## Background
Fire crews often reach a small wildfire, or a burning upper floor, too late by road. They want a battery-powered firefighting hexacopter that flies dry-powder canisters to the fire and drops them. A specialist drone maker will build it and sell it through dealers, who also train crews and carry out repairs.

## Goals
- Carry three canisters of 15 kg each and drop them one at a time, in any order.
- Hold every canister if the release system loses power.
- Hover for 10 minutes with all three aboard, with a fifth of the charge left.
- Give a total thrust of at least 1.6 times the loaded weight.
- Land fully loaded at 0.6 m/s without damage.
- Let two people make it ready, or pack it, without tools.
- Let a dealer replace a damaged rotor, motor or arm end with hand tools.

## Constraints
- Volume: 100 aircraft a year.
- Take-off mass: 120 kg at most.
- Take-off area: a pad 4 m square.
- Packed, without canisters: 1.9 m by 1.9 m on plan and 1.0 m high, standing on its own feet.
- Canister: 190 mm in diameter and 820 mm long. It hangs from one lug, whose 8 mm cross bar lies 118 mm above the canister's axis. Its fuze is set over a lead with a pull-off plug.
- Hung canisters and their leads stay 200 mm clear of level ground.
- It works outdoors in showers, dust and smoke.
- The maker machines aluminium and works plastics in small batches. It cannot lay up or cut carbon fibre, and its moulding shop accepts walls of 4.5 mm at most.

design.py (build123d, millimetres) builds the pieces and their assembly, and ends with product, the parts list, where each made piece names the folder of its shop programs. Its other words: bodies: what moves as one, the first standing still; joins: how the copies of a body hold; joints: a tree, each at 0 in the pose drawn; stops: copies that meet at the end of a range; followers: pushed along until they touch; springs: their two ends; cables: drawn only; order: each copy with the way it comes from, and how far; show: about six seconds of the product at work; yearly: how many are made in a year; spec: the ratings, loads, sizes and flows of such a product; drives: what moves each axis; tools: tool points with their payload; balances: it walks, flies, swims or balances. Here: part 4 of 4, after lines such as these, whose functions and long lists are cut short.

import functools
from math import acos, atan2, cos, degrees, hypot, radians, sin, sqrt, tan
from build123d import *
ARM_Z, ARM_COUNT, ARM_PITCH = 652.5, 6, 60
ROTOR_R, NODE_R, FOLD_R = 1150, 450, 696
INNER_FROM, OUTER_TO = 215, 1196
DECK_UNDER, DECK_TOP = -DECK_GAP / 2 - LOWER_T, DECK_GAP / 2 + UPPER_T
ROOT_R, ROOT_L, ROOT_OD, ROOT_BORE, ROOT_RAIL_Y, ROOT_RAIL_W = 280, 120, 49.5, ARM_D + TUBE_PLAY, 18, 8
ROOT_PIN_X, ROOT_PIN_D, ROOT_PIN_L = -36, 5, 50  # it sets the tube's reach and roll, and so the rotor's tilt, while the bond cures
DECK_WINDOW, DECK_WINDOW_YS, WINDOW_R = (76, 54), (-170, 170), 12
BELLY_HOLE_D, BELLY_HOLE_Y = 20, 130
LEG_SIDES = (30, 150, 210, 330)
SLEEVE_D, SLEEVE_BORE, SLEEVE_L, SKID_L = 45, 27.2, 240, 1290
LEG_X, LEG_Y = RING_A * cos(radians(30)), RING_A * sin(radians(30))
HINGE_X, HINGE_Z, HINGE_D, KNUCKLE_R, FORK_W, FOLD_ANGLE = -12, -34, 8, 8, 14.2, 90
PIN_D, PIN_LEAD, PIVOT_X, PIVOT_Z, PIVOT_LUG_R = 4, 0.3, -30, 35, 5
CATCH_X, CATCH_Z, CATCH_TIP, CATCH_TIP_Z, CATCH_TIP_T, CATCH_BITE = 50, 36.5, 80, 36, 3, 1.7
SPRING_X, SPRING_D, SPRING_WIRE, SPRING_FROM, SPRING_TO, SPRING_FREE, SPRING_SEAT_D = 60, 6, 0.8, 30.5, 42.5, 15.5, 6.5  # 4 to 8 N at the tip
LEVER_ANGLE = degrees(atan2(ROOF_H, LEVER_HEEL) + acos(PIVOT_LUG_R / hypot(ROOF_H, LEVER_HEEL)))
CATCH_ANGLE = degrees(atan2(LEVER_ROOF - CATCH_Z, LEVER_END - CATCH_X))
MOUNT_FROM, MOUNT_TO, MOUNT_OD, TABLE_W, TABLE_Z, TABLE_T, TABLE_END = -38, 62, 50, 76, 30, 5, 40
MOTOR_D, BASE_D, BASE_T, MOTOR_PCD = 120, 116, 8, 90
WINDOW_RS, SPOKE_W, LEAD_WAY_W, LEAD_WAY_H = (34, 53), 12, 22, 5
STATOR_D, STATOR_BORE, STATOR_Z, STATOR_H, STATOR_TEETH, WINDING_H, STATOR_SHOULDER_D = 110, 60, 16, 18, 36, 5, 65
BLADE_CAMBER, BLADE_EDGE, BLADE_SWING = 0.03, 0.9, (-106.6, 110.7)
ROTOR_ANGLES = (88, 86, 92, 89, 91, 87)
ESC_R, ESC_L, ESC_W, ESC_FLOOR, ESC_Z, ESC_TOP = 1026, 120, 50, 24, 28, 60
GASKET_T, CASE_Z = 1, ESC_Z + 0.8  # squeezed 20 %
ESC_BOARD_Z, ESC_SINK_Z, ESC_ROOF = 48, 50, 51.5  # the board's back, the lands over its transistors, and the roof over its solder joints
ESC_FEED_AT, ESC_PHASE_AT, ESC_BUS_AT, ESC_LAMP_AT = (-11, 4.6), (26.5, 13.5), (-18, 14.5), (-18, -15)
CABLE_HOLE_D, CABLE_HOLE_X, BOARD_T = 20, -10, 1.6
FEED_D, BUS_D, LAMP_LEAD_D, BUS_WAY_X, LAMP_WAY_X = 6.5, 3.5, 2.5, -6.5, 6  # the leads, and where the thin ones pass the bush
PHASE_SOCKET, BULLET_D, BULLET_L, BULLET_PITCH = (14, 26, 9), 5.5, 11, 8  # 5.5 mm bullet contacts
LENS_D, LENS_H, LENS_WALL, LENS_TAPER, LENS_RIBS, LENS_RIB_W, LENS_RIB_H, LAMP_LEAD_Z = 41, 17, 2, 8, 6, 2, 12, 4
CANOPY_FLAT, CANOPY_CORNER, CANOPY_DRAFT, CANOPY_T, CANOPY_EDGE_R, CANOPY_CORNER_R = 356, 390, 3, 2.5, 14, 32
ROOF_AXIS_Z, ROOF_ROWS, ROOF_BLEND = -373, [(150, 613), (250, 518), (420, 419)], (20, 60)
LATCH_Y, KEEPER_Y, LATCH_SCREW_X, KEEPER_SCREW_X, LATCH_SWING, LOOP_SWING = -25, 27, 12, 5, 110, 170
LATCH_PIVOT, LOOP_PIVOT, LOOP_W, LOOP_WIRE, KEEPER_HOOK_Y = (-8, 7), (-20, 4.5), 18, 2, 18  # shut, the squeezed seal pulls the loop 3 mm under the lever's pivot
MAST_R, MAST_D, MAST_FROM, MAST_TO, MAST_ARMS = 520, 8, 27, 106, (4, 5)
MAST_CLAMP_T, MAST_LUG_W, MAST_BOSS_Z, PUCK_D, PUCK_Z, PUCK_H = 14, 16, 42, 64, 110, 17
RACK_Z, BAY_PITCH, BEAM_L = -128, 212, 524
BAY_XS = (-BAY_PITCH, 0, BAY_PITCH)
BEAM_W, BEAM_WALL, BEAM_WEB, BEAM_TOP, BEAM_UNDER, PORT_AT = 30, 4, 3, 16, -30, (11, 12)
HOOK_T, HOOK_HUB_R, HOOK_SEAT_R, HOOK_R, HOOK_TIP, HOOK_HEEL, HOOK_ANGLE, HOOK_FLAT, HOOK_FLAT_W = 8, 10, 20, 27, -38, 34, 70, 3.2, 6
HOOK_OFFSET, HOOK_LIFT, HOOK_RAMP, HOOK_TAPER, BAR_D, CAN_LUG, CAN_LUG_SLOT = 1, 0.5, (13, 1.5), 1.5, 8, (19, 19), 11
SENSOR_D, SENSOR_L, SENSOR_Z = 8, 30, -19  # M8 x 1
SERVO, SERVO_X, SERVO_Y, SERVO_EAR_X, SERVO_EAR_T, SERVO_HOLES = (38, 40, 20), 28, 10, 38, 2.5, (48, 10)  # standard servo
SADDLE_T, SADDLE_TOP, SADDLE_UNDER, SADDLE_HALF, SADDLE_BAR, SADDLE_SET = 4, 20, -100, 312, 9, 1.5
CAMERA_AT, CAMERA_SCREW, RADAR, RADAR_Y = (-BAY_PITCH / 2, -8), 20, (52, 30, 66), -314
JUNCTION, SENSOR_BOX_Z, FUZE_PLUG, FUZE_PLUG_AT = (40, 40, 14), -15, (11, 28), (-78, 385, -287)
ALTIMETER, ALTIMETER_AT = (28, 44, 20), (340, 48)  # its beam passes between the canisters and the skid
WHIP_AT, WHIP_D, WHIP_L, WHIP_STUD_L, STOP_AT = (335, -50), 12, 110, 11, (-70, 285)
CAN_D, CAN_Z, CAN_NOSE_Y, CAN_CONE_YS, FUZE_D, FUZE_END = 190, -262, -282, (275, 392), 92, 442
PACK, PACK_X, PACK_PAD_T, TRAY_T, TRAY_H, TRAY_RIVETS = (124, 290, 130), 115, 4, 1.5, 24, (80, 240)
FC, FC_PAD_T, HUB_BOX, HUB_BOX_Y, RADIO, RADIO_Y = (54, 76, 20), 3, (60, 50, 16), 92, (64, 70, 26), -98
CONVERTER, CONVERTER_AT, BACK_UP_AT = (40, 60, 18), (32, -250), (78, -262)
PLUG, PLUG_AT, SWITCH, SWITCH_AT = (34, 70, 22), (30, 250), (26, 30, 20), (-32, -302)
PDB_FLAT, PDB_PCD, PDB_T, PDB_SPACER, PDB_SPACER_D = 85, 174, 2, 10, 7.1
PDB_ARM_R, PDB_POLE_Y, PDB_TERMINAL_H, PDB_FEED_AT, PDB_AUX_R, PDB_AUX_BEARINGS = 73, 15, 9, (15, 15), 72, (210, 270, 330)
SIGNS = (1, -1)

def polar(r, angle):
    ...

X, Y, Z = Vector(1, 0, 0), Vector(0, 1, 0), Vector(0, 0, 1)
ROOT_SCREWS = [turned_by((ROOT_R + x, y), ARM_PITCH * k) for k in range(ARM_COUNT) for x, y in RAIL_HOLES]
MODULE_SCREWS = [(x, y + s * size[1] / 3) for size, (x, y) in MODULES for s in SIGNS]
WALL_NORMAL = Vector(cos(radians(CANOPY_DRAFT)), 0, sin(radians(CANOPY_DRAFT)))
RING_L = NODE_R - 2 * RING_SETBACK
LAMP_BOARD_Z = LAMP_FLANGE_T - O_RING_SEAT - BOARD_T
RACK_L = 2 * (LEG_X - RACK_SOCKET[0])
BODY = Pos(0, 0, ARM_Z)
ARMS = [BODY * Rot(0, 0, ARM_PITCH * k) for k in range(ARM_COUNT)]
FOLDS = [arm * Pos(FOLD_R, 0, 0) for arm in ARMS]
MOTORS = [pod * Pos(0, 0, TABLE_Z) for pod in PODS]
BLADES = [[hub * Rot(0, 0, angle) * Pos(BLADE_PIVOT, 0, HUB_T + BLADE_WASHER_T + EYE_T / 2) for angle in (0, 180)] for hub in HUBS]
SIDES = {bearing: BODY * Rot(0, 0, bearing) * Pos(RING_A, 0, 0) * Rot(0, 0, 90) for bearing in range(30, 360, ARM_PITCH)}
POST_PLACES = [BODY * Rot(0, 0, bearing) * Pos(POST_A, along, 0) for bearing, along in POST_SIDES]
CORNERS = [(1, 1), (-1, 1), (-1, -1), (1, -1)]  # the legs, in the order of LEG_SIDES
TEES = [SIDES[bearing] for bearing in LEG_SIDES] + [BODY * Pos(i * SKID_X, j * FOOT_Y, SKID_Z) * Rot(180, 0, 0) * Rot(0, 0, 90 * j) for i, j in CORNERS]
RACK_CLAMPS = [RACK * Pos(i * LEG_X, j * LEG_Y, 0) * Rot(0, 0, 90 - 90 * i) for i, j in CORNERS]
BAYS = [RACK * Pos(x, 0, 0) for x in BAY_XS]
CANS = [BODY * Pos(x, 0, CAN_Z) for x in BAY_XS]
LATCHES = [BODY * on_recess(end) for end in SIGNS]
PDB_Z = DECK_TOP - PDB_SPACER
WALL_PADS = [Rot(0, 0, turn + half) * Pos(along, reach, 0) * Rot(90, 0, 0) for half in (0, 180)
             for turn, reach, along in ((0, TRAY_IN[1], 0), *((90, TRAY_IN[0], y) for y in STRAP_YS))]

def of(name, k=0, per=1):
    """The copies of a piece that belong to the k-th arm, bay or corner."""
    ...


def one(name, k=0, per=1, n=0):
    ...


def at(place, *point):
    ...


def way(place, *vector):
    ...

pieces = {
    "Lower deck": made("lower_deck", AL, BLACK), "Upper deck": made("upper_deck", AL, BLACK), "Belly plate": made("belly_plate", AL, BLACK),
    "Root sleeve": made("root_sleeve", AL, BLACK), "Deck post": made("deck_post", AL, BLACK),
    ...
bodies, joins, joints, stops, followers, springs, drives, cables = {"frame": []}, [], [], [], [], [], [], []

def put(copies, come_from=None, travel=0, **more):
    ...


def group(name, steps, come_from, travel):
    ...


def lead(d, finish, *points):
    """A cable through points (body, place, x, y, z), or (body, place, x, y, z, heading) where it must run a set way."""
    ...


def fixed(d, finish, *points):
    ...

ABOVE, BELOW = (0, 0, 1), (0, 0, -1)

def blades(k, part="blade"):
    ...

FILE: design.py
def arm_mechanism(k):
    """The bodies and joints of arm k, from its fold to its blades."""
    n, fold, side = k + 1, FOLDS[k], way(ARMS[k], 0, 1, 0)
    arm, lever, catch, rotor = (f"{name} {n}" for name in ("arm", "lever", "catch", "rotor"))
    bodies[arm] = [one(name, k, 2, 1) for name in ("Socket screw", "Socket bolt", "Socket nut")] + [c for per, names in {
        1: ("Outer socket", "Outer tube", "Motor mount", "Motor base", "Stator", "Controller case", "Controller base", "Controller strap", "Controller board", "Controller gasket", "Cable bush",
            "Phase socket", "Lock adjuster", "Bearing wave spring", "Lamp holder", "Lamp board", "Lamp O-ring", "Lamp lens"),
        2: ("Hinge bush", "Mount screw", "Mount bolt", "Mount nut", "Bearing outer ring", "Thermal pad", "Capacitor pack", "Holder screw", "Lens screw"),
        4: ("Motor screw", "Board screw", "Case screw", "Strap screw")}.items() for name in names for c in of(name, k, per)]
    bodies[lever] = of("Lock lever", k) + of("Lever pin", k, 3) + of("Lock roller", k) + of("Catch spring", k)
    bodies[catch] = of("Lever catch", k)
    bodies[rotor] = [c for per, names in {1: ("Bearing spacer", "Motor shaft", "Thrust washer", "Shaft screw", "Magnet ring", "Motor bell", "Propeller hub", "Hub top plate"),
                                          2: ("Bearing inner ring", "Hub dowel", "Blade pin", "Blade disc spring"), 4: ("Hub screw", "Blade washer")}.items() for name in names for c in of(name, k, per)]
    joints.extend([
        {"name": lever, "type": "hinge", "on": "frame", "moves": lever, "at": at(fold, PIVOT_X, 0, PIVOT_Z), "axis": way(fold, 0, -1, 0), "range": [0, LEVER_ANGLE],
         "after": {catch: CATCH_ANGLE}, "holds_by": [one("Lever catch", k), one("Outer socket", k)]},
        {"name": catch, "type": "hinge", "on": lever, "moves": catch, "at": at(fold, CATCH_X, 0, CATCH_Z), "axis": way(fold, 0, -1, 0), "range": [0, CATCH_ANGLE]},
        {"name": f"fold {n}", "type": "hinge", "on": "frame", "moves": arm, "at": at(fold, HINGE_X, 0, HINGE_Z), "axis": side, "range": [0, FOLD_ANGLE],
         "after": {catch: CATCH_ANGLE, lever: LEVER_ANGLE}, "holds_by": [one("Lock roller", k), one("Lock adjuster", k)]},
        {"name": rotor, "type": "hinge", "on": arm, "moves": rotor, "at": at(MOTORS[k], 0, 0, STATOR_Z), "axis": BELOW if k % 2 else ABOVE}])
    for m, letter in enumerate("ab"):
        bodies[f"blade {n}{letter}"] = [blades(k)[m], blades(k, "blade spar")[m]]
        joins.append([*bodies[f"blade {n}{letter}"], "overmould"])
        joints.append({"name": f"blade {n}{letter}", "type": "hinge", "on": rotor, "moves": f"blade {n}{letter}", "at": at(BLADES[k][m], 0, 0, 0),
                       "axis": BELOW if k % 2 else ABOVE, "range": list(BLADE_SWING), "holds_by": [one("Blade washer", k, 4, 2 * m + 1), blades(k)[m]]})
    sockets = [one("Outer socket", k), one("Inner socket", k)]
    stops.extend([{"joint": f"fold {n}", "at": 0, "between": sockets}, {"joint": f"fold {n}", "at": FOLD_ANGLE, "between": sockets},
                  {"joint": lever, "at": 0, "between": [one("Lock lever", k), sockets[0]]}, {"joint": lever, "at": LEVER_ANGLE, "between": [one("Lock lever", k), sockets[1]]},
                  *({"joint": catch, "at": angle, "between": [one("Lever catch", k), one("Lock lever", k)]} for angle in (0, CATCH_ANGLE))])
    springs.append({"copy": one("Catch spring", k), "from": [catch, at(fold, SPRING_X, 0, SPRING_FROM)], "to": [lever, at(fold, SPRING_X, 0, SPRING_TO)]})
    drives.append({"joint": rotor, "by": [one("Stator", k), one("Magnet ring", k)], "rated": 8, "peak": 15, "speed": 3400 * 6, "brake": False})
    joins.extend([[one(a, k), one(b, k), how] for a, b, how in (
        ("Inner socket", "Inner tube", "clamp"), ("Outer socket", "Outer tube", "clamp"), ("Motor mount", "Outer tube", "clamp"), ("Node cap", "Inner tube", "clamp"),
        ("Controller strap", "Outer tube", "clamp"), ("Phase socket", "Controller case", "glue"), ("Cable bush", "Controller base", "press"), ("Stator", "Motor base", "glue"),
        ("Lamp board", "Lamp holder", "glue"), ("Magnet ring", "Motor bell", "glue"), ("Motor shaft", "Motor bell", "press"),
        ("Root sleeve", "Inner tube", "glue"), ("Tube bush", "Inner tube", "press"), ("Root pin", "Root sleeve", "press"))])
    joins.extend([c, one(host, k), how] for name, per, host, how in (
        ("Hinge bush", 2, "Outer socket", "press"), ("Lever pin", 3, "Lock lever", "press"), ("Bearing inner ring", 2, "Motor shaft", "press"), ("Hub dowel", 2, "Propeller hub", "press"),
        ("Thermal pad", 2, "Controller case", "glue"), ("Capacitor pack", 2, "Controller board", "solder"), ("Capacitor pack", 2, "Controller base", "glue")) for c in of(name, k, per))
    joins.append([one("Bearing outer ring", k, 2), one("Motor base", k), "press"])


def arm_steps(k):
    """Arm k is built aside round its outer tube, pinned to its socket, and given its lock."""
    n, arm = k + 1, ARMS[k]
    out, back, left, right = way(arm, 1, 0, 0), way(arm, -1, 0, 0), way(arm, 0, 1, 0), way(arm, 0, -1, 0)
    bearing = lambda m: [one("Bearing outer ring", k, 2, m), one("Bearing inner ring", k, 2, m)]
    bell = [put(of("Motor bell", k)), put(of("Motor shaft", k), BELOW, 40), put(of("Magnet ring", k), BELOW, 50)]
    motor = [put(of("Motor base", k)), put(bearing(0), BELOW, 25), put(of("Bearing spacer", k), ABOVE, 30), put(of("Bearing wave spring", k), ABOVE, 15), put(bearing(1), ABOVE, 15),
             put(of("Stator", k), ABOVE, 35), *group(f"bell {n}", bell, ABOVE, 45), put(of("Thrust washer", k), BELOW, 15), put(of("Shaft screw", k), BELOW, 25)]
    controller = [put(of("Controller case", k)), put(of("Thermal pad", k, 2), BELOW, 30),
                  *group(f"controller board {n}", [put(of("Controller board", k)), put(of("Capacitor pack", k, 2), BELOW, 10)], BELOW, 30),
                  put(of("Board screw", k, 4), BELOW, 30), put(of("Phase socket", k), BELOW, 15), put(of("Controller gasket", k), BELOW, 10),
                  *group(f"controller base {n}", [put(of("Controller base", k)), put(of("Cable bush", k), ABOVE, 15)], BELOW, 25), put(of("Case screw", k, 4), ABOVE, 40)]
    lamp = [put(of("Lamp holder", k)), put(of("Lamp board", k), out, 10), put(of("Lamp O-ring", k), out, 10), put(of("Lamp lens", k), out, 10), put(of("Lens screw", k, 2), out, 25)]
    washers = of("Blade washer", k, 4)
    steps = [
        put(of("Outer tube", k)), put(of("Outer socket", k), back, 60), put(one("Socket bolt", k, 2, 1), right, 65), put(one("Socket nut", k, 2, 1), left, 15),
        put(one("Socket screw", k, 2, 1), right, 40), put(one("Hinge bush", k, 2, 0), left, 25), put(one("Hinge bush", k, 2, 1), right, 25), put(of("Lock adjuster", k), back, 15),
        put(of("Motor mount", k), out, 100), *group(f"motor {n}", motor, ABOVE, 20), put(of("Motor screw", k, 4), BELOW, 30),
        put(of("Mount bolt", k, 2), right, 70), put(of("Mount nut", k, 2), left, 20), *group(f"lamp {n}", lamp, out, 20),
        put(one("Holder screw", k, 2, 0), left, 20), put(one("Holder screw", k, 2, 1), right, 20), put(of("Mount screw", k, 2), right, 40),
        *group(f"controller {n}", controller, ABOVE, 90), put(of("Controller strap", k), BELOW, 30), put(of("Strap screw", k, 4), ABOVE, 65),
        *group(f"hub {n}", [put(of("Propeller hub", k)), put(of("Hub dowel", k, 2), ABOVE, 15)], ABOVE, 15),
        put(washers[::2], ABOVE, 20),
        *(step for blade, spar in zip(blades(k), blades(k, "blade spar")) for step in group(f"moulded {blade}", [put(spar), put(blade, ABOVE, 30)], ABOVE, 30)),
        put(washers[1::2], ABOVE, 10), put(of("Blade disc spring", k, 2), ABOVE, 10),
        put(of("Hub top plate", k), ABOVE, 10), put(of("Blade pin", k, 2), ABOVE, 35), put(of("Hub screw", k, 4), ABOVE, 50)]
    return [put(of("Inner socket", k), out, 85), put(one("Socket bolt", k, 2, 0), right, 65), put(one("Socket nut", k, 2, 0), left, 15), put(one("Socket screw", k, 2, 0), right, 40),
            *group(f"outer arm {n}", steps, out, 30), put(of("Hinge pin", k), right, 45), put(of("Hinge nut", k), left, 20),
            put(of("Lever catch", k), out, 20), put(of("Catch spring", k), ABOVE, 15), put(of("Lock roller", k), left, 25), put(of("Lock lever", k), ABOVE, 25),
            put(of("Lever pin", k, 3), right, 25)]


def bay_mechanism(k):
    hook, can = f"hook {k + 1}", f"canister {k + 1}"
    bodies[hook] = of("Release hook", k) + of("Hook shaft", k) + of("Hook set screw", k) + of("Servo output", k) + of("Horn screw", k, 2)
    bodies[can] = of("Canister", k) + of("Canister lug", k) + of("Canister fuze", k)
    joints.extend([{"name": hook, "type": "hinge", "on": "frame", "moves": hook, "at": at(BAYS[k], 0, 0, 0), "axis": [1, 0, 0], "range": [0, HOOK_ANGLE]},
                   {"name": f"drop {k + 1}", "type": "slide", "on": "frame", "moves": can, "at": at(CANS[k], 0, 0, 0), "axis": BELOW, "range": [-HOOK_LIFT, DROP], "loose": True,
                    "after": {hook: HOOK_ANGLE}}])  # its lug lies on the hook, and it falls by its own weight when that opens
    drives.append({"joint": hook, "by": [one("Servo case", k), one("Servo output", k)], "rated": 2, "peak": 4, "speed": 350, "brake": False})
    joins.extend([c, one("Release beam", k), "press"] for c in of("Hook bush", k, 2) + of("Stop pin", k, 4))


def bay_steps(k):
    drive = [put(of("Servo case", k) + of("Servo output", k)), put(of("Hook shaft", k), -X, 15), put(of("Horn screw", k, 2), -X, 45), put(of("Servo mount", k), -X, 60)]
    return [put(of("Release beam", k)), put(one("Hook bush", k, 2, 0), X, 10), put(one("Hook bush", k, 2, 1), -X, 10), put(of("Release hook", k), BELOW, 45),
            put(of("Lug guide", k), BELOW, 25), put(of("Stop pin", k, 4)[:2], X, 12), put(of("Stop pin", k, 4)[2:], -X, 12), put(of("Lug sensor", k), -X, 10),
            *group(f"servo {k + 1}", drive, X, 40), put(of("Servo screw", k, 4), X, 35), put(of("Hook set screw", k), ABOVE, 20)]


DROP = 240
for k in range(ARM_COUNT):
    arm_mechanism(k)
for k in range(len(BAY_XS)):
    bay_mechanism(k)
bodies["hatch"] = ["Hatch-1", *of("Latch keeper", 0, 2), *of("Keeper screw", 0, 4), *of("Backing plate", 1, 2)]
for k, latch in enumerate(LATCHES):
    lever, loop = f"latch {k + 1}", f"loop {k + 1}"
    bodies[lever], bodies[loop] = of("Latch lever", k), of("Latch loop", k)
    joints += [{"name": lever, "type": "hinge", "on": "frame", "moves": lever, "at": at(latch, 0, *LATCH_PIVOT), "axis": way(latch, -1, 0, 0), "range": [0, LATCH_SWING]},
               {"name": loop, "type": "hinge", "on": lever, "moves": loop, "at": at(latch, 0, *LOOP_PIVOT), "axis": way(latch, 1, 0, 0), "range": [0, LOOP_SWING]}]
    stops.append({"joint": lever, "at": 0, "between": [one("Latch lever", k), one("Latch base", k)]})
    followers.append({"joint": loop, "between": [one("Latch loop", k), one("Latch keeper", k), "Hatch-1", "Hatch rim-1", "Canopy-1"], "toward": -1})  # it lies on what is under it
joints.append({"name": "hatch", "type": "slide", "on": "frame", "moves": "hatch", "at": at(BODY, 0, 0, ROOF_ROWS[0][1] + ROOF_AXIS_Z), "axis": ABOVE, "range": [0, 200], "loose": True,
               "after": {"latch 1": LATCH_SWING, "latch 2": LATCH_SWING}})

RING_TUBES = ["Leg ring tube-1", "Ring tube-1", "Leg ring tube-2", "Leg ring tube-3", "Ring tube-2", "Leg ring tube-4"]  # side k lies between nodes k and k + 1
joins += [[one("Node cap", (k + m) % ARM_COUNT), RING_TUBES[k], "clamp"] for k in range(ARM_COUNT) for m in (0, 1)]
LEG_NAMES = ["Right-hand leg-1", "Left-hand leg-1", "Right-hand leg-2", "Left-hand leg-2"]
SKID_NAMES = ["Skid-1" if i > 0 else "Skid-2" for i, j in CORNERS]
for k in range(len(CORNERS)):
    joins += [[one("Rack clamp", k), LEG_NAMES[k], "clamp"], [one("Skid sleeve", k), SKID_NAMES[k], "press"], [one("Skid plug", k), SKID_NAMES[k], "press"],
              [one("Tee", k), one("Leg ring tube", k), "glue"], [one("Tee", k + 4), SKID_NAMES[k], "glue"]]
for k, arm in enumerate(MAST_ARMS):
    joins += [[one("Mast clamp", k), one("Inner tube", arm), "clamp"], [one("Mast", k), one("Mast clamp", k), "glue"], [one("Satellite antenna", k), one("Mast", k), "glue"],
              [one("Battery pad", k), one("Battery tray", k), "glue"], [one("Backing plate", k), "Canopy-1", "glue"], [one("Backing plate", k + 2), "Hatch-1", "glue"]]
joins += [["Damping pad-1", "Upper deck-1", "glue"], ["Flight controller-1", "Damping pad-1", "glue"], ["Rim tape-1", "Canopy-1", "glue"], ["Hatch rim-1", "Rim tape-1", "glue"],
          ["Hatch seal-1", "Hatch rim-1", "glue"], *([c, "Lower deck-1", "press"] for c in of("Belly nut", 0, ARM_COUNT)),
          *([c, "Upper deck-1", "press"] for c in of("Board spacer", 0, ARM_COUNT)),
          *([one("Tray wall pad", n), one("Battery tray", n // len(WALL_PADS)), "glue"] for n in range(2 * len(WALL_PADS)))]


def every(name, count):
    return of(name, 0, count)


upper_deck = [put("Upper deck-1"), put(every("Board spacer", 6), ABOVE, 15), put(every("Window edging", 2), ABOVE, 10), put(every("Battery tray", 2), ABOVE, 20),
              put(every("Tray rivet", 8), ABOVE, 10), put(every("Battery pad", 2), ABOVE, 30),
              put(every("Tray wall pad", 2 * len(WALL_PADS)), ABOVE, 30), put("Damping pad-1", ABOVE, 30), put("Flight controller-1", ABOVE, 30),
              put(["Bus hub-1", "Radio-1", "Avionics converter-1", "Servo converter-1", "Back-up converter-1", "Release switch-1", *every("Battery plug", 2)], ABOVE, 30),
              put(every("Module screw", len(MODULE_SCREWS)), BELOW, 15), put("Distribution board-1", BELOW, 20), put(every("Board bolt", 6), BELOW, 15)]
rack = [*group("bay 2", bay_steps(1), ABOVE, 50)[:1], put("@bay 2"), put(every("Rack tube", 2), X, RACK_L / 2 + 30), put(every("Beam bolt", 2), ABOVE, 40), put(every("Beam nut", 2), BELOW, 25),
        *group("bay 1", bay_steps(0), -X, 190), *group("bay 3", bay_steps(2), X, 130),
        *group("front saddle", [put("Saddle-1"), put("Camera-1", -Y, 10), put(every("Camera screw", 2), Y, 15)], -Y, 10),
        put(of("Saddle washer", 0, 6), -Y, 40), put(of("Saddle screw", 0, 6), -Y, 40),
        *group("rear saddle", [put("Saddle-2"), put(every("Junction box", 2), Y, 10), put(every("Junction screw", 4), -Y, 15)], Y, 10),
        put(of("Saddle washer", 1, 6), Y, 20), put(of("Saddle screw", 1, 6), Y, 30),
        *(put(of("Rack clamp", k), i * X, 40) for k, (i, j) in enumerate(CORNERS)), put(every("Rack bolt", 4), ABOVE, 40), put(every("Rack nut", 4), BELOW, 15)]
undercarriage = [{"group": "rack", "steps": rack}, put("@rack"), put(LEG_NAMES, BELOW, 130)]
for m, ends in enumerate(((0, 3), (1, 2))):
    skid = [put(one("Skid", m))]
    for k in ends:
        along = CORNERS[k][1] * Y
        skid += [put(one("Tee", k + 4), along, 290), put(one("Tee screw", k + 4), BELOW, 45), put(of("Skid sleeve", k), along, SLEEVE_L + 5), put(of("Skid plug", k), along, 20)]
    undercarriage += group(f"skid {m + 1}", skid, BELOW, 35)


def leg_bolt_steps(k):
    return [put(of("Leg bolt", k), way(TEES[k], -1, 0, 0), 48), put(of("Leg nut", k), way(TEES[k], 1, 0, 0), 15)]


undercarriage += [step for k in range(4, 8) for step in leg_bolt_steps(k)]
canopy = [put("Canopy-1"), put("Rim tape-1", BELOW, 260), put("Hatch rim-1", BELOW, 260), put("Hatch seal-1", ABOVE, 130),
          *(put(one("Backing plate", k), way(LATCHES[k], 0, 0, -1), 20) for k in (0, 1))]
hatch = [put("Hatch-1")]
for k, keeper in enumerate(LATCHES):
    hatch += [put(one("Backing plate", k + 2), way(keeper, 0, 0, -1), 20), put(of("Latch keeper", k), way(keeper, 0, 0, 1), 15), put(of("Keeper screw", k, 2), way(keeper, 0, 0, 1), 15)]
ARM_KS = range(ARM_COUNT)
order = [
    put("Lower deck-1"), put(every("Belly nut", 6), ABOVE, 10), put(every("Grommet", 2), ABOVE, 10), put(["Radar-1", "Altimeter-1", "Stop button-1", *every("Link antenna", 2)], BELOW, 15),
    put(every("Radar screw", 2) + every("Underside screw", 4) + every("Antenna nut", 2), ABOVE, 15),
    put(every("Deck post", 6), ABOVE, 20), put(every("Post screw", 12)[::2], BELOW, 15),
    *(step for k, arm in enumerate(ARMS) for step in group(f"root {k + 1}", [
        put(of("Inner tube", k)), put(of("Root sleeve", k), way(arm, -1, 0, 0), ROOT_L + 15), put(of("Root pin", k), way(arm, 0, -1, 0), ROOT_PIN_L + 5),
        put(of("Tube bush", k), way(arm, -1, 0, 0), 15)], ABOVE, 40)),
    put(of("Root screw", 0, len(ROOT_SCREWS)), BELOW, 15), put(every("Node base", 6), BELOW, 40), put(every("Ring tube", 2), ABOVE, 40),
    *(step for k, bearing in enumerate(LEG_SIDES) for step in group(f"ring side {k + 1}", [
        put(of("Leg ring tube", k)), put(of("Tee", k), way(SIDES[bearing], 1, 0, 0), RING_L / 2 + 25), put(of("Tee screw", k), ABOVE, 45)], ABOVE, 90)),
    put(every("Node cap", 6), ABOVE, 40), put(every("Node bolt", 6), ABOVE, 15), put(every("Node screw", 24), ABOVE, 35),
    *group("upper deck", upper_deck, ABOVE, 40), put(of("Root screw", 1, len(ROOT_SCREWS)), ABOVE, 15), put(every("Post screw", 12)[1::2], ABOVE, 15),
    *(step for k, arm in enumerate(MAST_ARMS) for step in (put(of("Mast clamp", k), way(ARMS[arm], 1, 0, 0), 190), put(of("Mast screw", k), way(ARMS[arm], 0, -1, 0), 35))),
    put(every("Mast", 2), ABOVE, 20), put(every("Satellite antenna", 2), ABOVE, 20),
    *(step for k in ARM_KS for step in arm_steps(k)),
    put("Belly plate-1", BELOW, 10), put(every("Belly screw", 6), BELOW, 15),  # once the arms' ring lugs are screwed to the board through the opening
    *group("undercarriage", undercarriage, BELOW, 130), *(step for k in range(4) for step in leg_bolt_steps(k)),
    *(put(of("Rack screw", k), way(RACK_CLAMPS[k], 0, -1, 0), 30) for k in range(4)), put(every("Fuze plug", 3), Y, 20),
    *group("canopy", canopy, ABOVE, 180), *(put(of(name, k), way(post, *WALL_NORMAL), 14) for k, post in enumerate(POST_PLACES) for name in ("Canopy washer", "Canopy screw")),
    put(every("Battery", 2), ABOVE, 220), put(every("Battery strap", 4), in_place="threaded"),  # led through the deck earlier, and only buckled here
    *group("hatch", hatch, ABOVE, 130),
    *(step for k, latch in enumerate(LATCHES) for step in (
        put(of("Latch base", k) + of("Latch lever", k) + of("Latch loop", k), path=[way(latch, 0, 2.1, 0), way(latch, 0, 0, 20)]),
        put(of("Latch screw", k, 2), way(latch, 0, 0, 1), 20))),
    put([c for k in range(len(BAY_XS)) for c in bodies[f"canister {k + 1}"]], BELOW, 140)]  # they are lifted in while the servos hold the hooks open

#   51.8 V, 275 A in loaded hover, 670 A for seconds: two fused packs > anti-spark plugs (the main disconnect) > 2 AWG pairs > 350 A terminals of the distribution board
#     each rotor, 45 A in hover, 112 A peak: 125 A fuse > 180 A terminals (M5 plus, M6 minus) > 8 AWG pair in the arm > controller board with two capacitor packs
#       its phases, 80 A in hover, held to 150 A by the controller's shunt: phase socket > three 10 AWG leads with bullet plugs > stator
#     each lamp, 12 V 0.1 A: its controller's converter > twin lead in the tube
#   12 V, 5 A: 5 A fuse on the board > avionics converter > bus hub > flight controller, radar, altimeter, lug sensors and fuzes, each on a current-limited port
#     5 V, 1 A: the hub's regulator > both satellite antennas
#   12 V, 5 A: 5 A fuse on the board > back-up converter > the flight controller's second input. Either input feeds it, the hub's logic, the radio and its camera
#   8.4 V, 15 A: 5 A fuse on the board > servo converter > bus hub > the three servos, which hold their hooks shut until the release switch lets a command through
#   Each controller takes its command, and reports speed, current, voltage and heat, over its five-core lead from the hub: CAN, a PWM back-up and the run line.
#   The stop button breaks the run line, and with it the supply of all six gate drivers; the hub and the servos stay live for loading. In flight, radio disarm stops all six.
# Folding draws 45 mm of each arm's leads, which run in braided sleeving, out of the loops that they make between the decks.
POLES = ((1, "red rubber"), (-1, "black rubber"))
PDB_LUG_Z, ESC_PARTS, MODULE_Z, BULLET_Z = PDB_Z - PDB_T - PDB_TERMINAL_H, ESC_BOARD_Z - BOARD_T, DECK_TOP + 9, CASE_Z + PHASE_SOCKET[2] / 2
for k in ARM_KS:
    arm, fixed_arm, moving = ARMS[k], ("frame", ARMS[k]), (f"arm {k + 1}", ARMS[k])
    hole, case_end = ESC_R + CABLE_HOLE_X, ESC_R + ESC_L / 2

    def in_tube(y, z):
        return [(*fixed_arm, r, y, z, X) for r in (INNER_FROM - 5, NODE_R, FOLD_R - 45)] + [(*moving, r, y, z, X) for r in (FOLD_R + 45, hole - 90)]

    for s, colour in POLES:
        lead(FEED_D, colour, (*fixed_arm, PDB_ARM_R, s * PDB_POLE_Y, PDB_LUG_Z, X), (*fixed_arm, 100, s * PDB_POLE_Y, 7, X),
             (*fixed_arm, 128, s * 37, -5, s * Y), (*fixed_arm, 153, s * 60, -14, X), (*fixed_arm, 178, s * 35, -12, -s * Y), *in_tube(s * 9, -9), (*moving, hole - 30, s * 5, -9, X),
             (*moving, ESC_R + ESC_FEED_AT[0], s * ESC_FEED_AT[1], 19, Z), (*moving, ESC_R + ESC_FEED_AT[0], s * ESC_FEED_AT[1], ESC_PARTS, Z))
    port = (2.5 - (k + 1) % ARM_COUNT) * 6
    loop = [("frame", BODY, port + (12 if k == 1 else -12), 105, -18), (*fixed_arm, 150, 7, -10, X)] if k in (1, 2) else [
        ("frame", BODY, port, 100, -20, -Y), ("frame", BODY, port, 40, -22, -Y), (*fixed_arm, 100, -35, -20, X), (*fixed_arm, 160, 30, 14, X)]
    lead(BUS_D, "grey rubber", ("frame", BODY, port, HUB_BOX_Y + HUB_BOX[1] / 2, MODULE_Z + 2, Y), ("frame", BODY, port, 158, MODULE_Z + 2, Y), ("frame", BODY, port, 172, 28, -Z),
         ("frame", BODY, port, 158, 4, -Y), *loop, *in_tube(7, 11),
         (*moving, hole - 22, 0, 6, X), (*moving, hole + BUS_WAY_X, 0, 19, Z), (*moving, hole + BUS_WAY_X, 0, 29, Z),
         (*moving, ESC_R + ESC_BUS_AT[0], 9, 34, Y), (*moving, ESC_R + ESC_BUS_AT[0], ESC_BUS_AT[1], ESC_PARTS - 4, Z))
    for s in (-1, 0, 1):
        y = s * BULLET_PITCH
        lead(4, "black rubber", (*moving, ESC_R + ESC_PHASE_AT[0], s * ESC_PHASE_AT[1], ESC_PARTS, -Z), (*moving, case_end - PHASE_SOCKET[0], y, BULLET_Z, X))
        lead(4, "black rubber", (*moving, case_end - BULLET_L, y, BULLET_Z, X), (*moving, ROTOR_R - BASE_D / 2, y, TABLE_Z + 2.7, X),
             (*moving, ROTOR_R - WINDOW_RS[1] + 1, y, TABLE_Z + 2.7, X), (*moving, ROTOR_R - WINDOW_RS[1] + 13, y, TABLE_Z + STATOR_Z - WINDING_H, (1, 0, 2)))
    lead(LAMP_LEAD_D, "black rubber", (*moving, ESC_R + ESC_LAMP_AT[0], ESC_LAMP_AT[1], ESC_PARTS - 4, -Z), (*moving, hole - 1, ESC_LAMP_AT[1], 34, X),
         (*moving, hole + LAMP_WAY_X, -7, 35, Y), (*moving, hole + LAMP_WAY_X, 0, 29, -Z), (*moving, hole + LAMP_WAY_X, 0, 19, -Z), (*moving, hole + 20, 0, 9, X),
         (*moving, OUTER_TO, 0, 9, X), (*moving, ROTOR_R + MOUNT_TO + LAMP_BOARD_Z, 0, LAMP_LEAD_Z, X))
for side in SIGNS:
    for s, colour in POLES:
        x, rear, front, lane = side * PLUG_AT[0] + s * 7, PLUG_AT[1] + PLUG[1] / 2, PLUG_AT[1] - PLUG[1] / 2, side * 20 + s * 6
        fixed(11, colour, (side * (PACK_X - 36) + s * 7, PACK[1] / 2, 100, Y), (x + side * 12, 240, 110, Y), (x, rear + 2, 110, Y), (x, rear + 36, 75, -Z), (x, rear, MODULE_Z + 2, -Y))
        fixed(11, colour, (x, front, MODULE_Z + 2, -Y), (lane, DECK_WINDOW_YS[1], 29.5, (0, -1, -0.7)), (lane, 120, 4), (side * 12 + s * 6, 70, -6, -Y),
              (side * PDB_FEED_AT[0], s * PDB_FEED_AT[1], PDB_LUG_Z, (0, -1, 1)))
hub_side, lane, back, radio_front = HUB_BOX[0] / 2, 44, CONVERTER_AT[1] + CONVERTER[1] / 2, RADIO_Y - RADIO[1] / 2
for bearing, x, (to_x, to_y) in zip(PDB_AUX_BEARINGS, (-24, 20, 28), ((-CONVERTER_AT[0], CONVERTER_AT[1]), CONVERTER_AT, BACK_UP_AT)):
    fixed(4, "red rubber", (*polar(PDB_AUX_R, bearing), PDB_LUG_Z, -Z), (x, -105, -8, -Y), (x, -150, 10), (x, -176, 29.5, (0, -1, 1)), (to_x, to_y + CONVERTER[1] / 2, MODULE_Z, -Y))
for s in SIGNS:
    fixed(4, "red rubber", (s * (CONVERTER_AT[0] + 10), back, MODULE_Z + 4, Y), (s * lane, -140, MODULE_Z + 4, Y), (s * lane, HUB_BOX_Y - 14, MODULE_Z + 4, Y), (s * hub_side, HUB_BOX_Y, MODULE_Z + 2, -s * X))
    fixed(3, "black rubber", (s * 10, radio_front, MODULE_Z + 4, -Y), (s * 10, -156, 28, -Z), (s * 45, -160, 0, s * X), (s * 150, -105, 4), (s * (WHIP_AT[0] - 25), WHIP_AT[1], 4, s * X),
          (s * WHIP_AT[0], WHIP_AT[1], DECK_UNDER + WHIP_STUD_L, -Z))
fixed(4, "red rubber", (BACK_UP_AT[0] - 10, BACK_UP_AT[1] + CONVERTER[1] / 2, MODULE_Z, Y), (lane - 6, -140, MODULE_Z - 2, Y), (lane - 4, -16, MODULE_Z - 2, Y), (FC[0] / 2, 0, MODULE_Z, -X))
fixed(3, "grey rubber", (SWITCH_AT[0] + SWITCH[0] / 2, SWITCH_AT[1], MODULE_Z, X), (0, SWITCH_AT[1] + 20, MODULE_Z, Y), (0, -215, MODULE_Z + 6, Y), (6 - lane, -140, MODULE_Z - 1, Y),
      (4 - lane, HUB_BOX_Y - 24, MODULE_Z - 2, Y), (-hub_side, HUB_BOX_Y - 12, MODULE_Z - 2, X))
fixed(5, "grey rubber", (0, FC[1] / 2, MODULE_Z + 2, Y), (0, HUB_BOX_Y - HUB_BOX[1] / 2, MODULE_Z + 2, Y))
fixed(5, "grey rubber", (0, -FC[1] / 2, MODULE_Z + 2, -Y), (0, RADIO_Y + RADIO[1] / 2, MODULE_Z + 2, -Y))
for k, arm in enumerate(MAST_ARMS):
    s, on = 2 * k - 1, ("frame", ARMS[arm])
    lead(3, "black rubber", (*on, MAST_R - 12, 0, PUCK_Z, -Z), (*on, MAST_R - 12, 0, 48, -Z), (*on, MAST_R - 14, -s * 27, 6, -Z), (*on, MAST_R - 40, -s * 18, -28, -X),
         (*on, NODE_R - 30, -s * 16, -38, -X), (*on, CANOPY_CORNER, -s * 36, -38, -X), (*on, CANOPY_CORNER - 17, -s * 38, -20, Z), (*on, CANOPY_CORNER - 18, -s * 38, 26, Z),
         (*on, CANOPY_CORNER - 45, -s * 44, 52, -X), ("frame", BODY, s * 62, -190, 54), ("frame", BODY, s * 40, -140, 54, Y), ("frame", BODY, s * 40, 30, 54, Y),
         ("frame", BODY, s * 20, HUB_BOX_Y - HUB_BOX[1] / 2, MODULE_Z + 2, Y))


def from_hub(port, *points):
    """A lead from one of the hub's eight lower ports, down through the deck's window and the rear grommet."""
    along, (x, y) = 3.5 - port, polar(4.8, (-1) ** port * (22.5 + 45 * (port // 2)))
    fixed(3, "black rubber", (6 * along, HUB_BOX_Y + HUB_BOX[1] / 2, MODULE_Z - 3, Y), (3.2 * along, 148, MODULE_Z - 3, Y), (3.2 * along, 160, 24, -Z),
          (x, BELLY_HOLE_Y + y, -18, -Z), (x, BELLY_HOLE_Y + y, -42, -Z), *points)


saddle_face, half_box = BEAM_L / 2 + SADDLE_T, JUNCTION[0] / 2
box_y, fuze_box_z, sensor_box_z = saddle_face + JUNCTION[2] / 2, RACK_Z + CAMERA_AT[1], RACK_Z + SENSOR_BOX_Z
from_hub(0, (40, 120, -58, X), (270, ALTIMETER_AT[1] + 4, -42), (ALTIMETER_AT[0] - ALTIMETER[0] / 2, ALTIMETER_AT[1], -40, X))
from_hub(3, (0, 90, -70, -Y), (0, RADAR_Y + RADAR[1] / 2, -70, -Y))
from_hub(4, (-14, 165, -56), (STOP_AT[0], STOP_AT[1] - SWITCH[1] / 2, -40, Y))
for port, x, z in ((2, 0, sensor_box_z), (6, CAMERA_AT[0], fuze_box_z)):
    from_hub(port, (x / 3, 180, -72), (x, 250, -85, Y), (x, box_y, z + half_box, -Z))
for n, (port, bay) in enumerate(zip((7, 5, 1), BAY_XS), -1):
    s, sensor_end, plug_x = 1 if bay > 0 else -1, bay + BEAM_WALL - BEAM_W / 2 - SENSOR_L, bay + FUZE_PLUG_AT[0]
    from_hub(port, (bay + SERVO_X + 28, 95, -95), (bay + SERVO_X + 28, SERVO_Y + SERVO[1] / 2, RACK_Z, -Y))
    fixed(3, "black rubber", (sensor_end, 0, RACK_Z + SENSOR_Z, -X), (sensor_end - 20, 30, RACK_Z - 10, Y), (sensor_end - 14, LEG_Y - 20, -102, Y), (s * 55, 222, -104 + 3 * n),
          (s * 45, BEAM_L / 2, sensor_box_z + 5 * n, Y), (s * half_box, box_y + 2, sensor_box_z + 5 * n, -s * X))
    s = 1 if plug_x > CAMERA_AT[0] else -1
    fixed(3, "black rubber", (CAMERA_AT[0] + s * half_box, box_y, fuze_box_z + 8 * n, s * X), *([((CAMERA_AT[0] + bay - 45) / 2, box_y + 15, fuze_box_z + 12, s * X)] if n else []),
          (bay - 55, box_y + 24, CAN_Z + 105), (bay - 72, 335, CAN_Z + 62), (plug_x, *FUZE_PLUG_AT[1:], -Z))
fixed(3, "black rubber", (0, radio_front, MODULE_Z, -Y), (0, -158, 24, -Z), (0, -BELLY_HOLE_Y, -18, -Z), (0, -BELLY_HOLE_Y, -42, -Z),
      (CAMERA_AT[0], 10 - saddle_face, -92, -Y), (CAMERA_AT[0], -saddle_face - 14, RACK_Z + CAMERA_AT[1] + 20, -Z))


def each(name, value, count=ARM_COUNT):
    return {f"{name} {k + 1}": value for k in range(count)}


def blades_folded(share):
    """Both blades of every rotor swung inward along the arm."""
    return {f"blade {k + 1}{letter}": share * (-1) ** k * (inward - angle) for k, angle in enumerate(ROTOR_ANGLES) for letter, inward in (("a", 180), ("b", 0))}


def release(bay):
    """The hook lifts the lug as far as the ramp, swings clear, and the canister falls."""
    hook, drop = f"hook {bay}", f"drop {bay}"
    return [{hook: -HOOK_TIP - HOOK_RAMP[0], drop: -HOOK_LIFT}, {hook: HOOK_ANGLE}, {drop: DROP}]


product = {
    "name": "Firefighting hexacopter",
    "yearly": 100,
    "pieces": pieces, "bodies": bodies, "joins": joins, "joints": joints, "stops": stops, "followers": followers, "springs": springs, "drives": drives, "cables": cables, "order": order,
    "balances": True,
    # Each canister hangs on its hook, whose seat leads the load straight into the beam; dry, the servo meets 1.8 N m as it opens
    "tools": [{"on": one("Release beam", k), "at": at(bay, 0, 0, -HOOK_SEAT_R), "payload_kg": 15} for k, bay in enumerate(BAYS)],
    "spec": {"grams": 55000, "volts": 51.8, "watts": 14000,
             "loads": [{"on": "Hub top plate-1", "newtons": 320, "way": ABOVE},  # full thrust, and a canister at 2 g
                       {"on": "Release hook-2", "newtons": 300, "way": BELOW, "at": at(BAYS[1], 0, 0, -HOOK_SEAT_R)}]},
    "show": [
        {"move": {**blades_folded(1), **each("catch", CATCH_ANGLE)}, "seconds": 0.6}, {"move": each("lever", LEVER_ANGLE), "seconds": 0.4}, {"move": each("fold", FOLD_ANGLE), "seconds": 0.9},
        {"move": each("fold", 0), "seconds": 0.9}, {"move": each("lever", 0), "seconds": 0.4}, {"move": {**blades_folded(0), **each("catch", 0)}, "seconds": 0.6},
        {"light": True, "seconds": 0.2}, {"move": each("rotor", 720), "seconds": 1.2, "steady": True},
        *({"move": {**each("rotor", 840 + 120 * n), **move}, "seconds": 0.2, "steady": True} for n, move in enumerate(move for bay in (2, 1, 3) for move in release(bay))),
        {"move": each("rotor", 2160), "seconds": 0.6, "steady": True}],
}
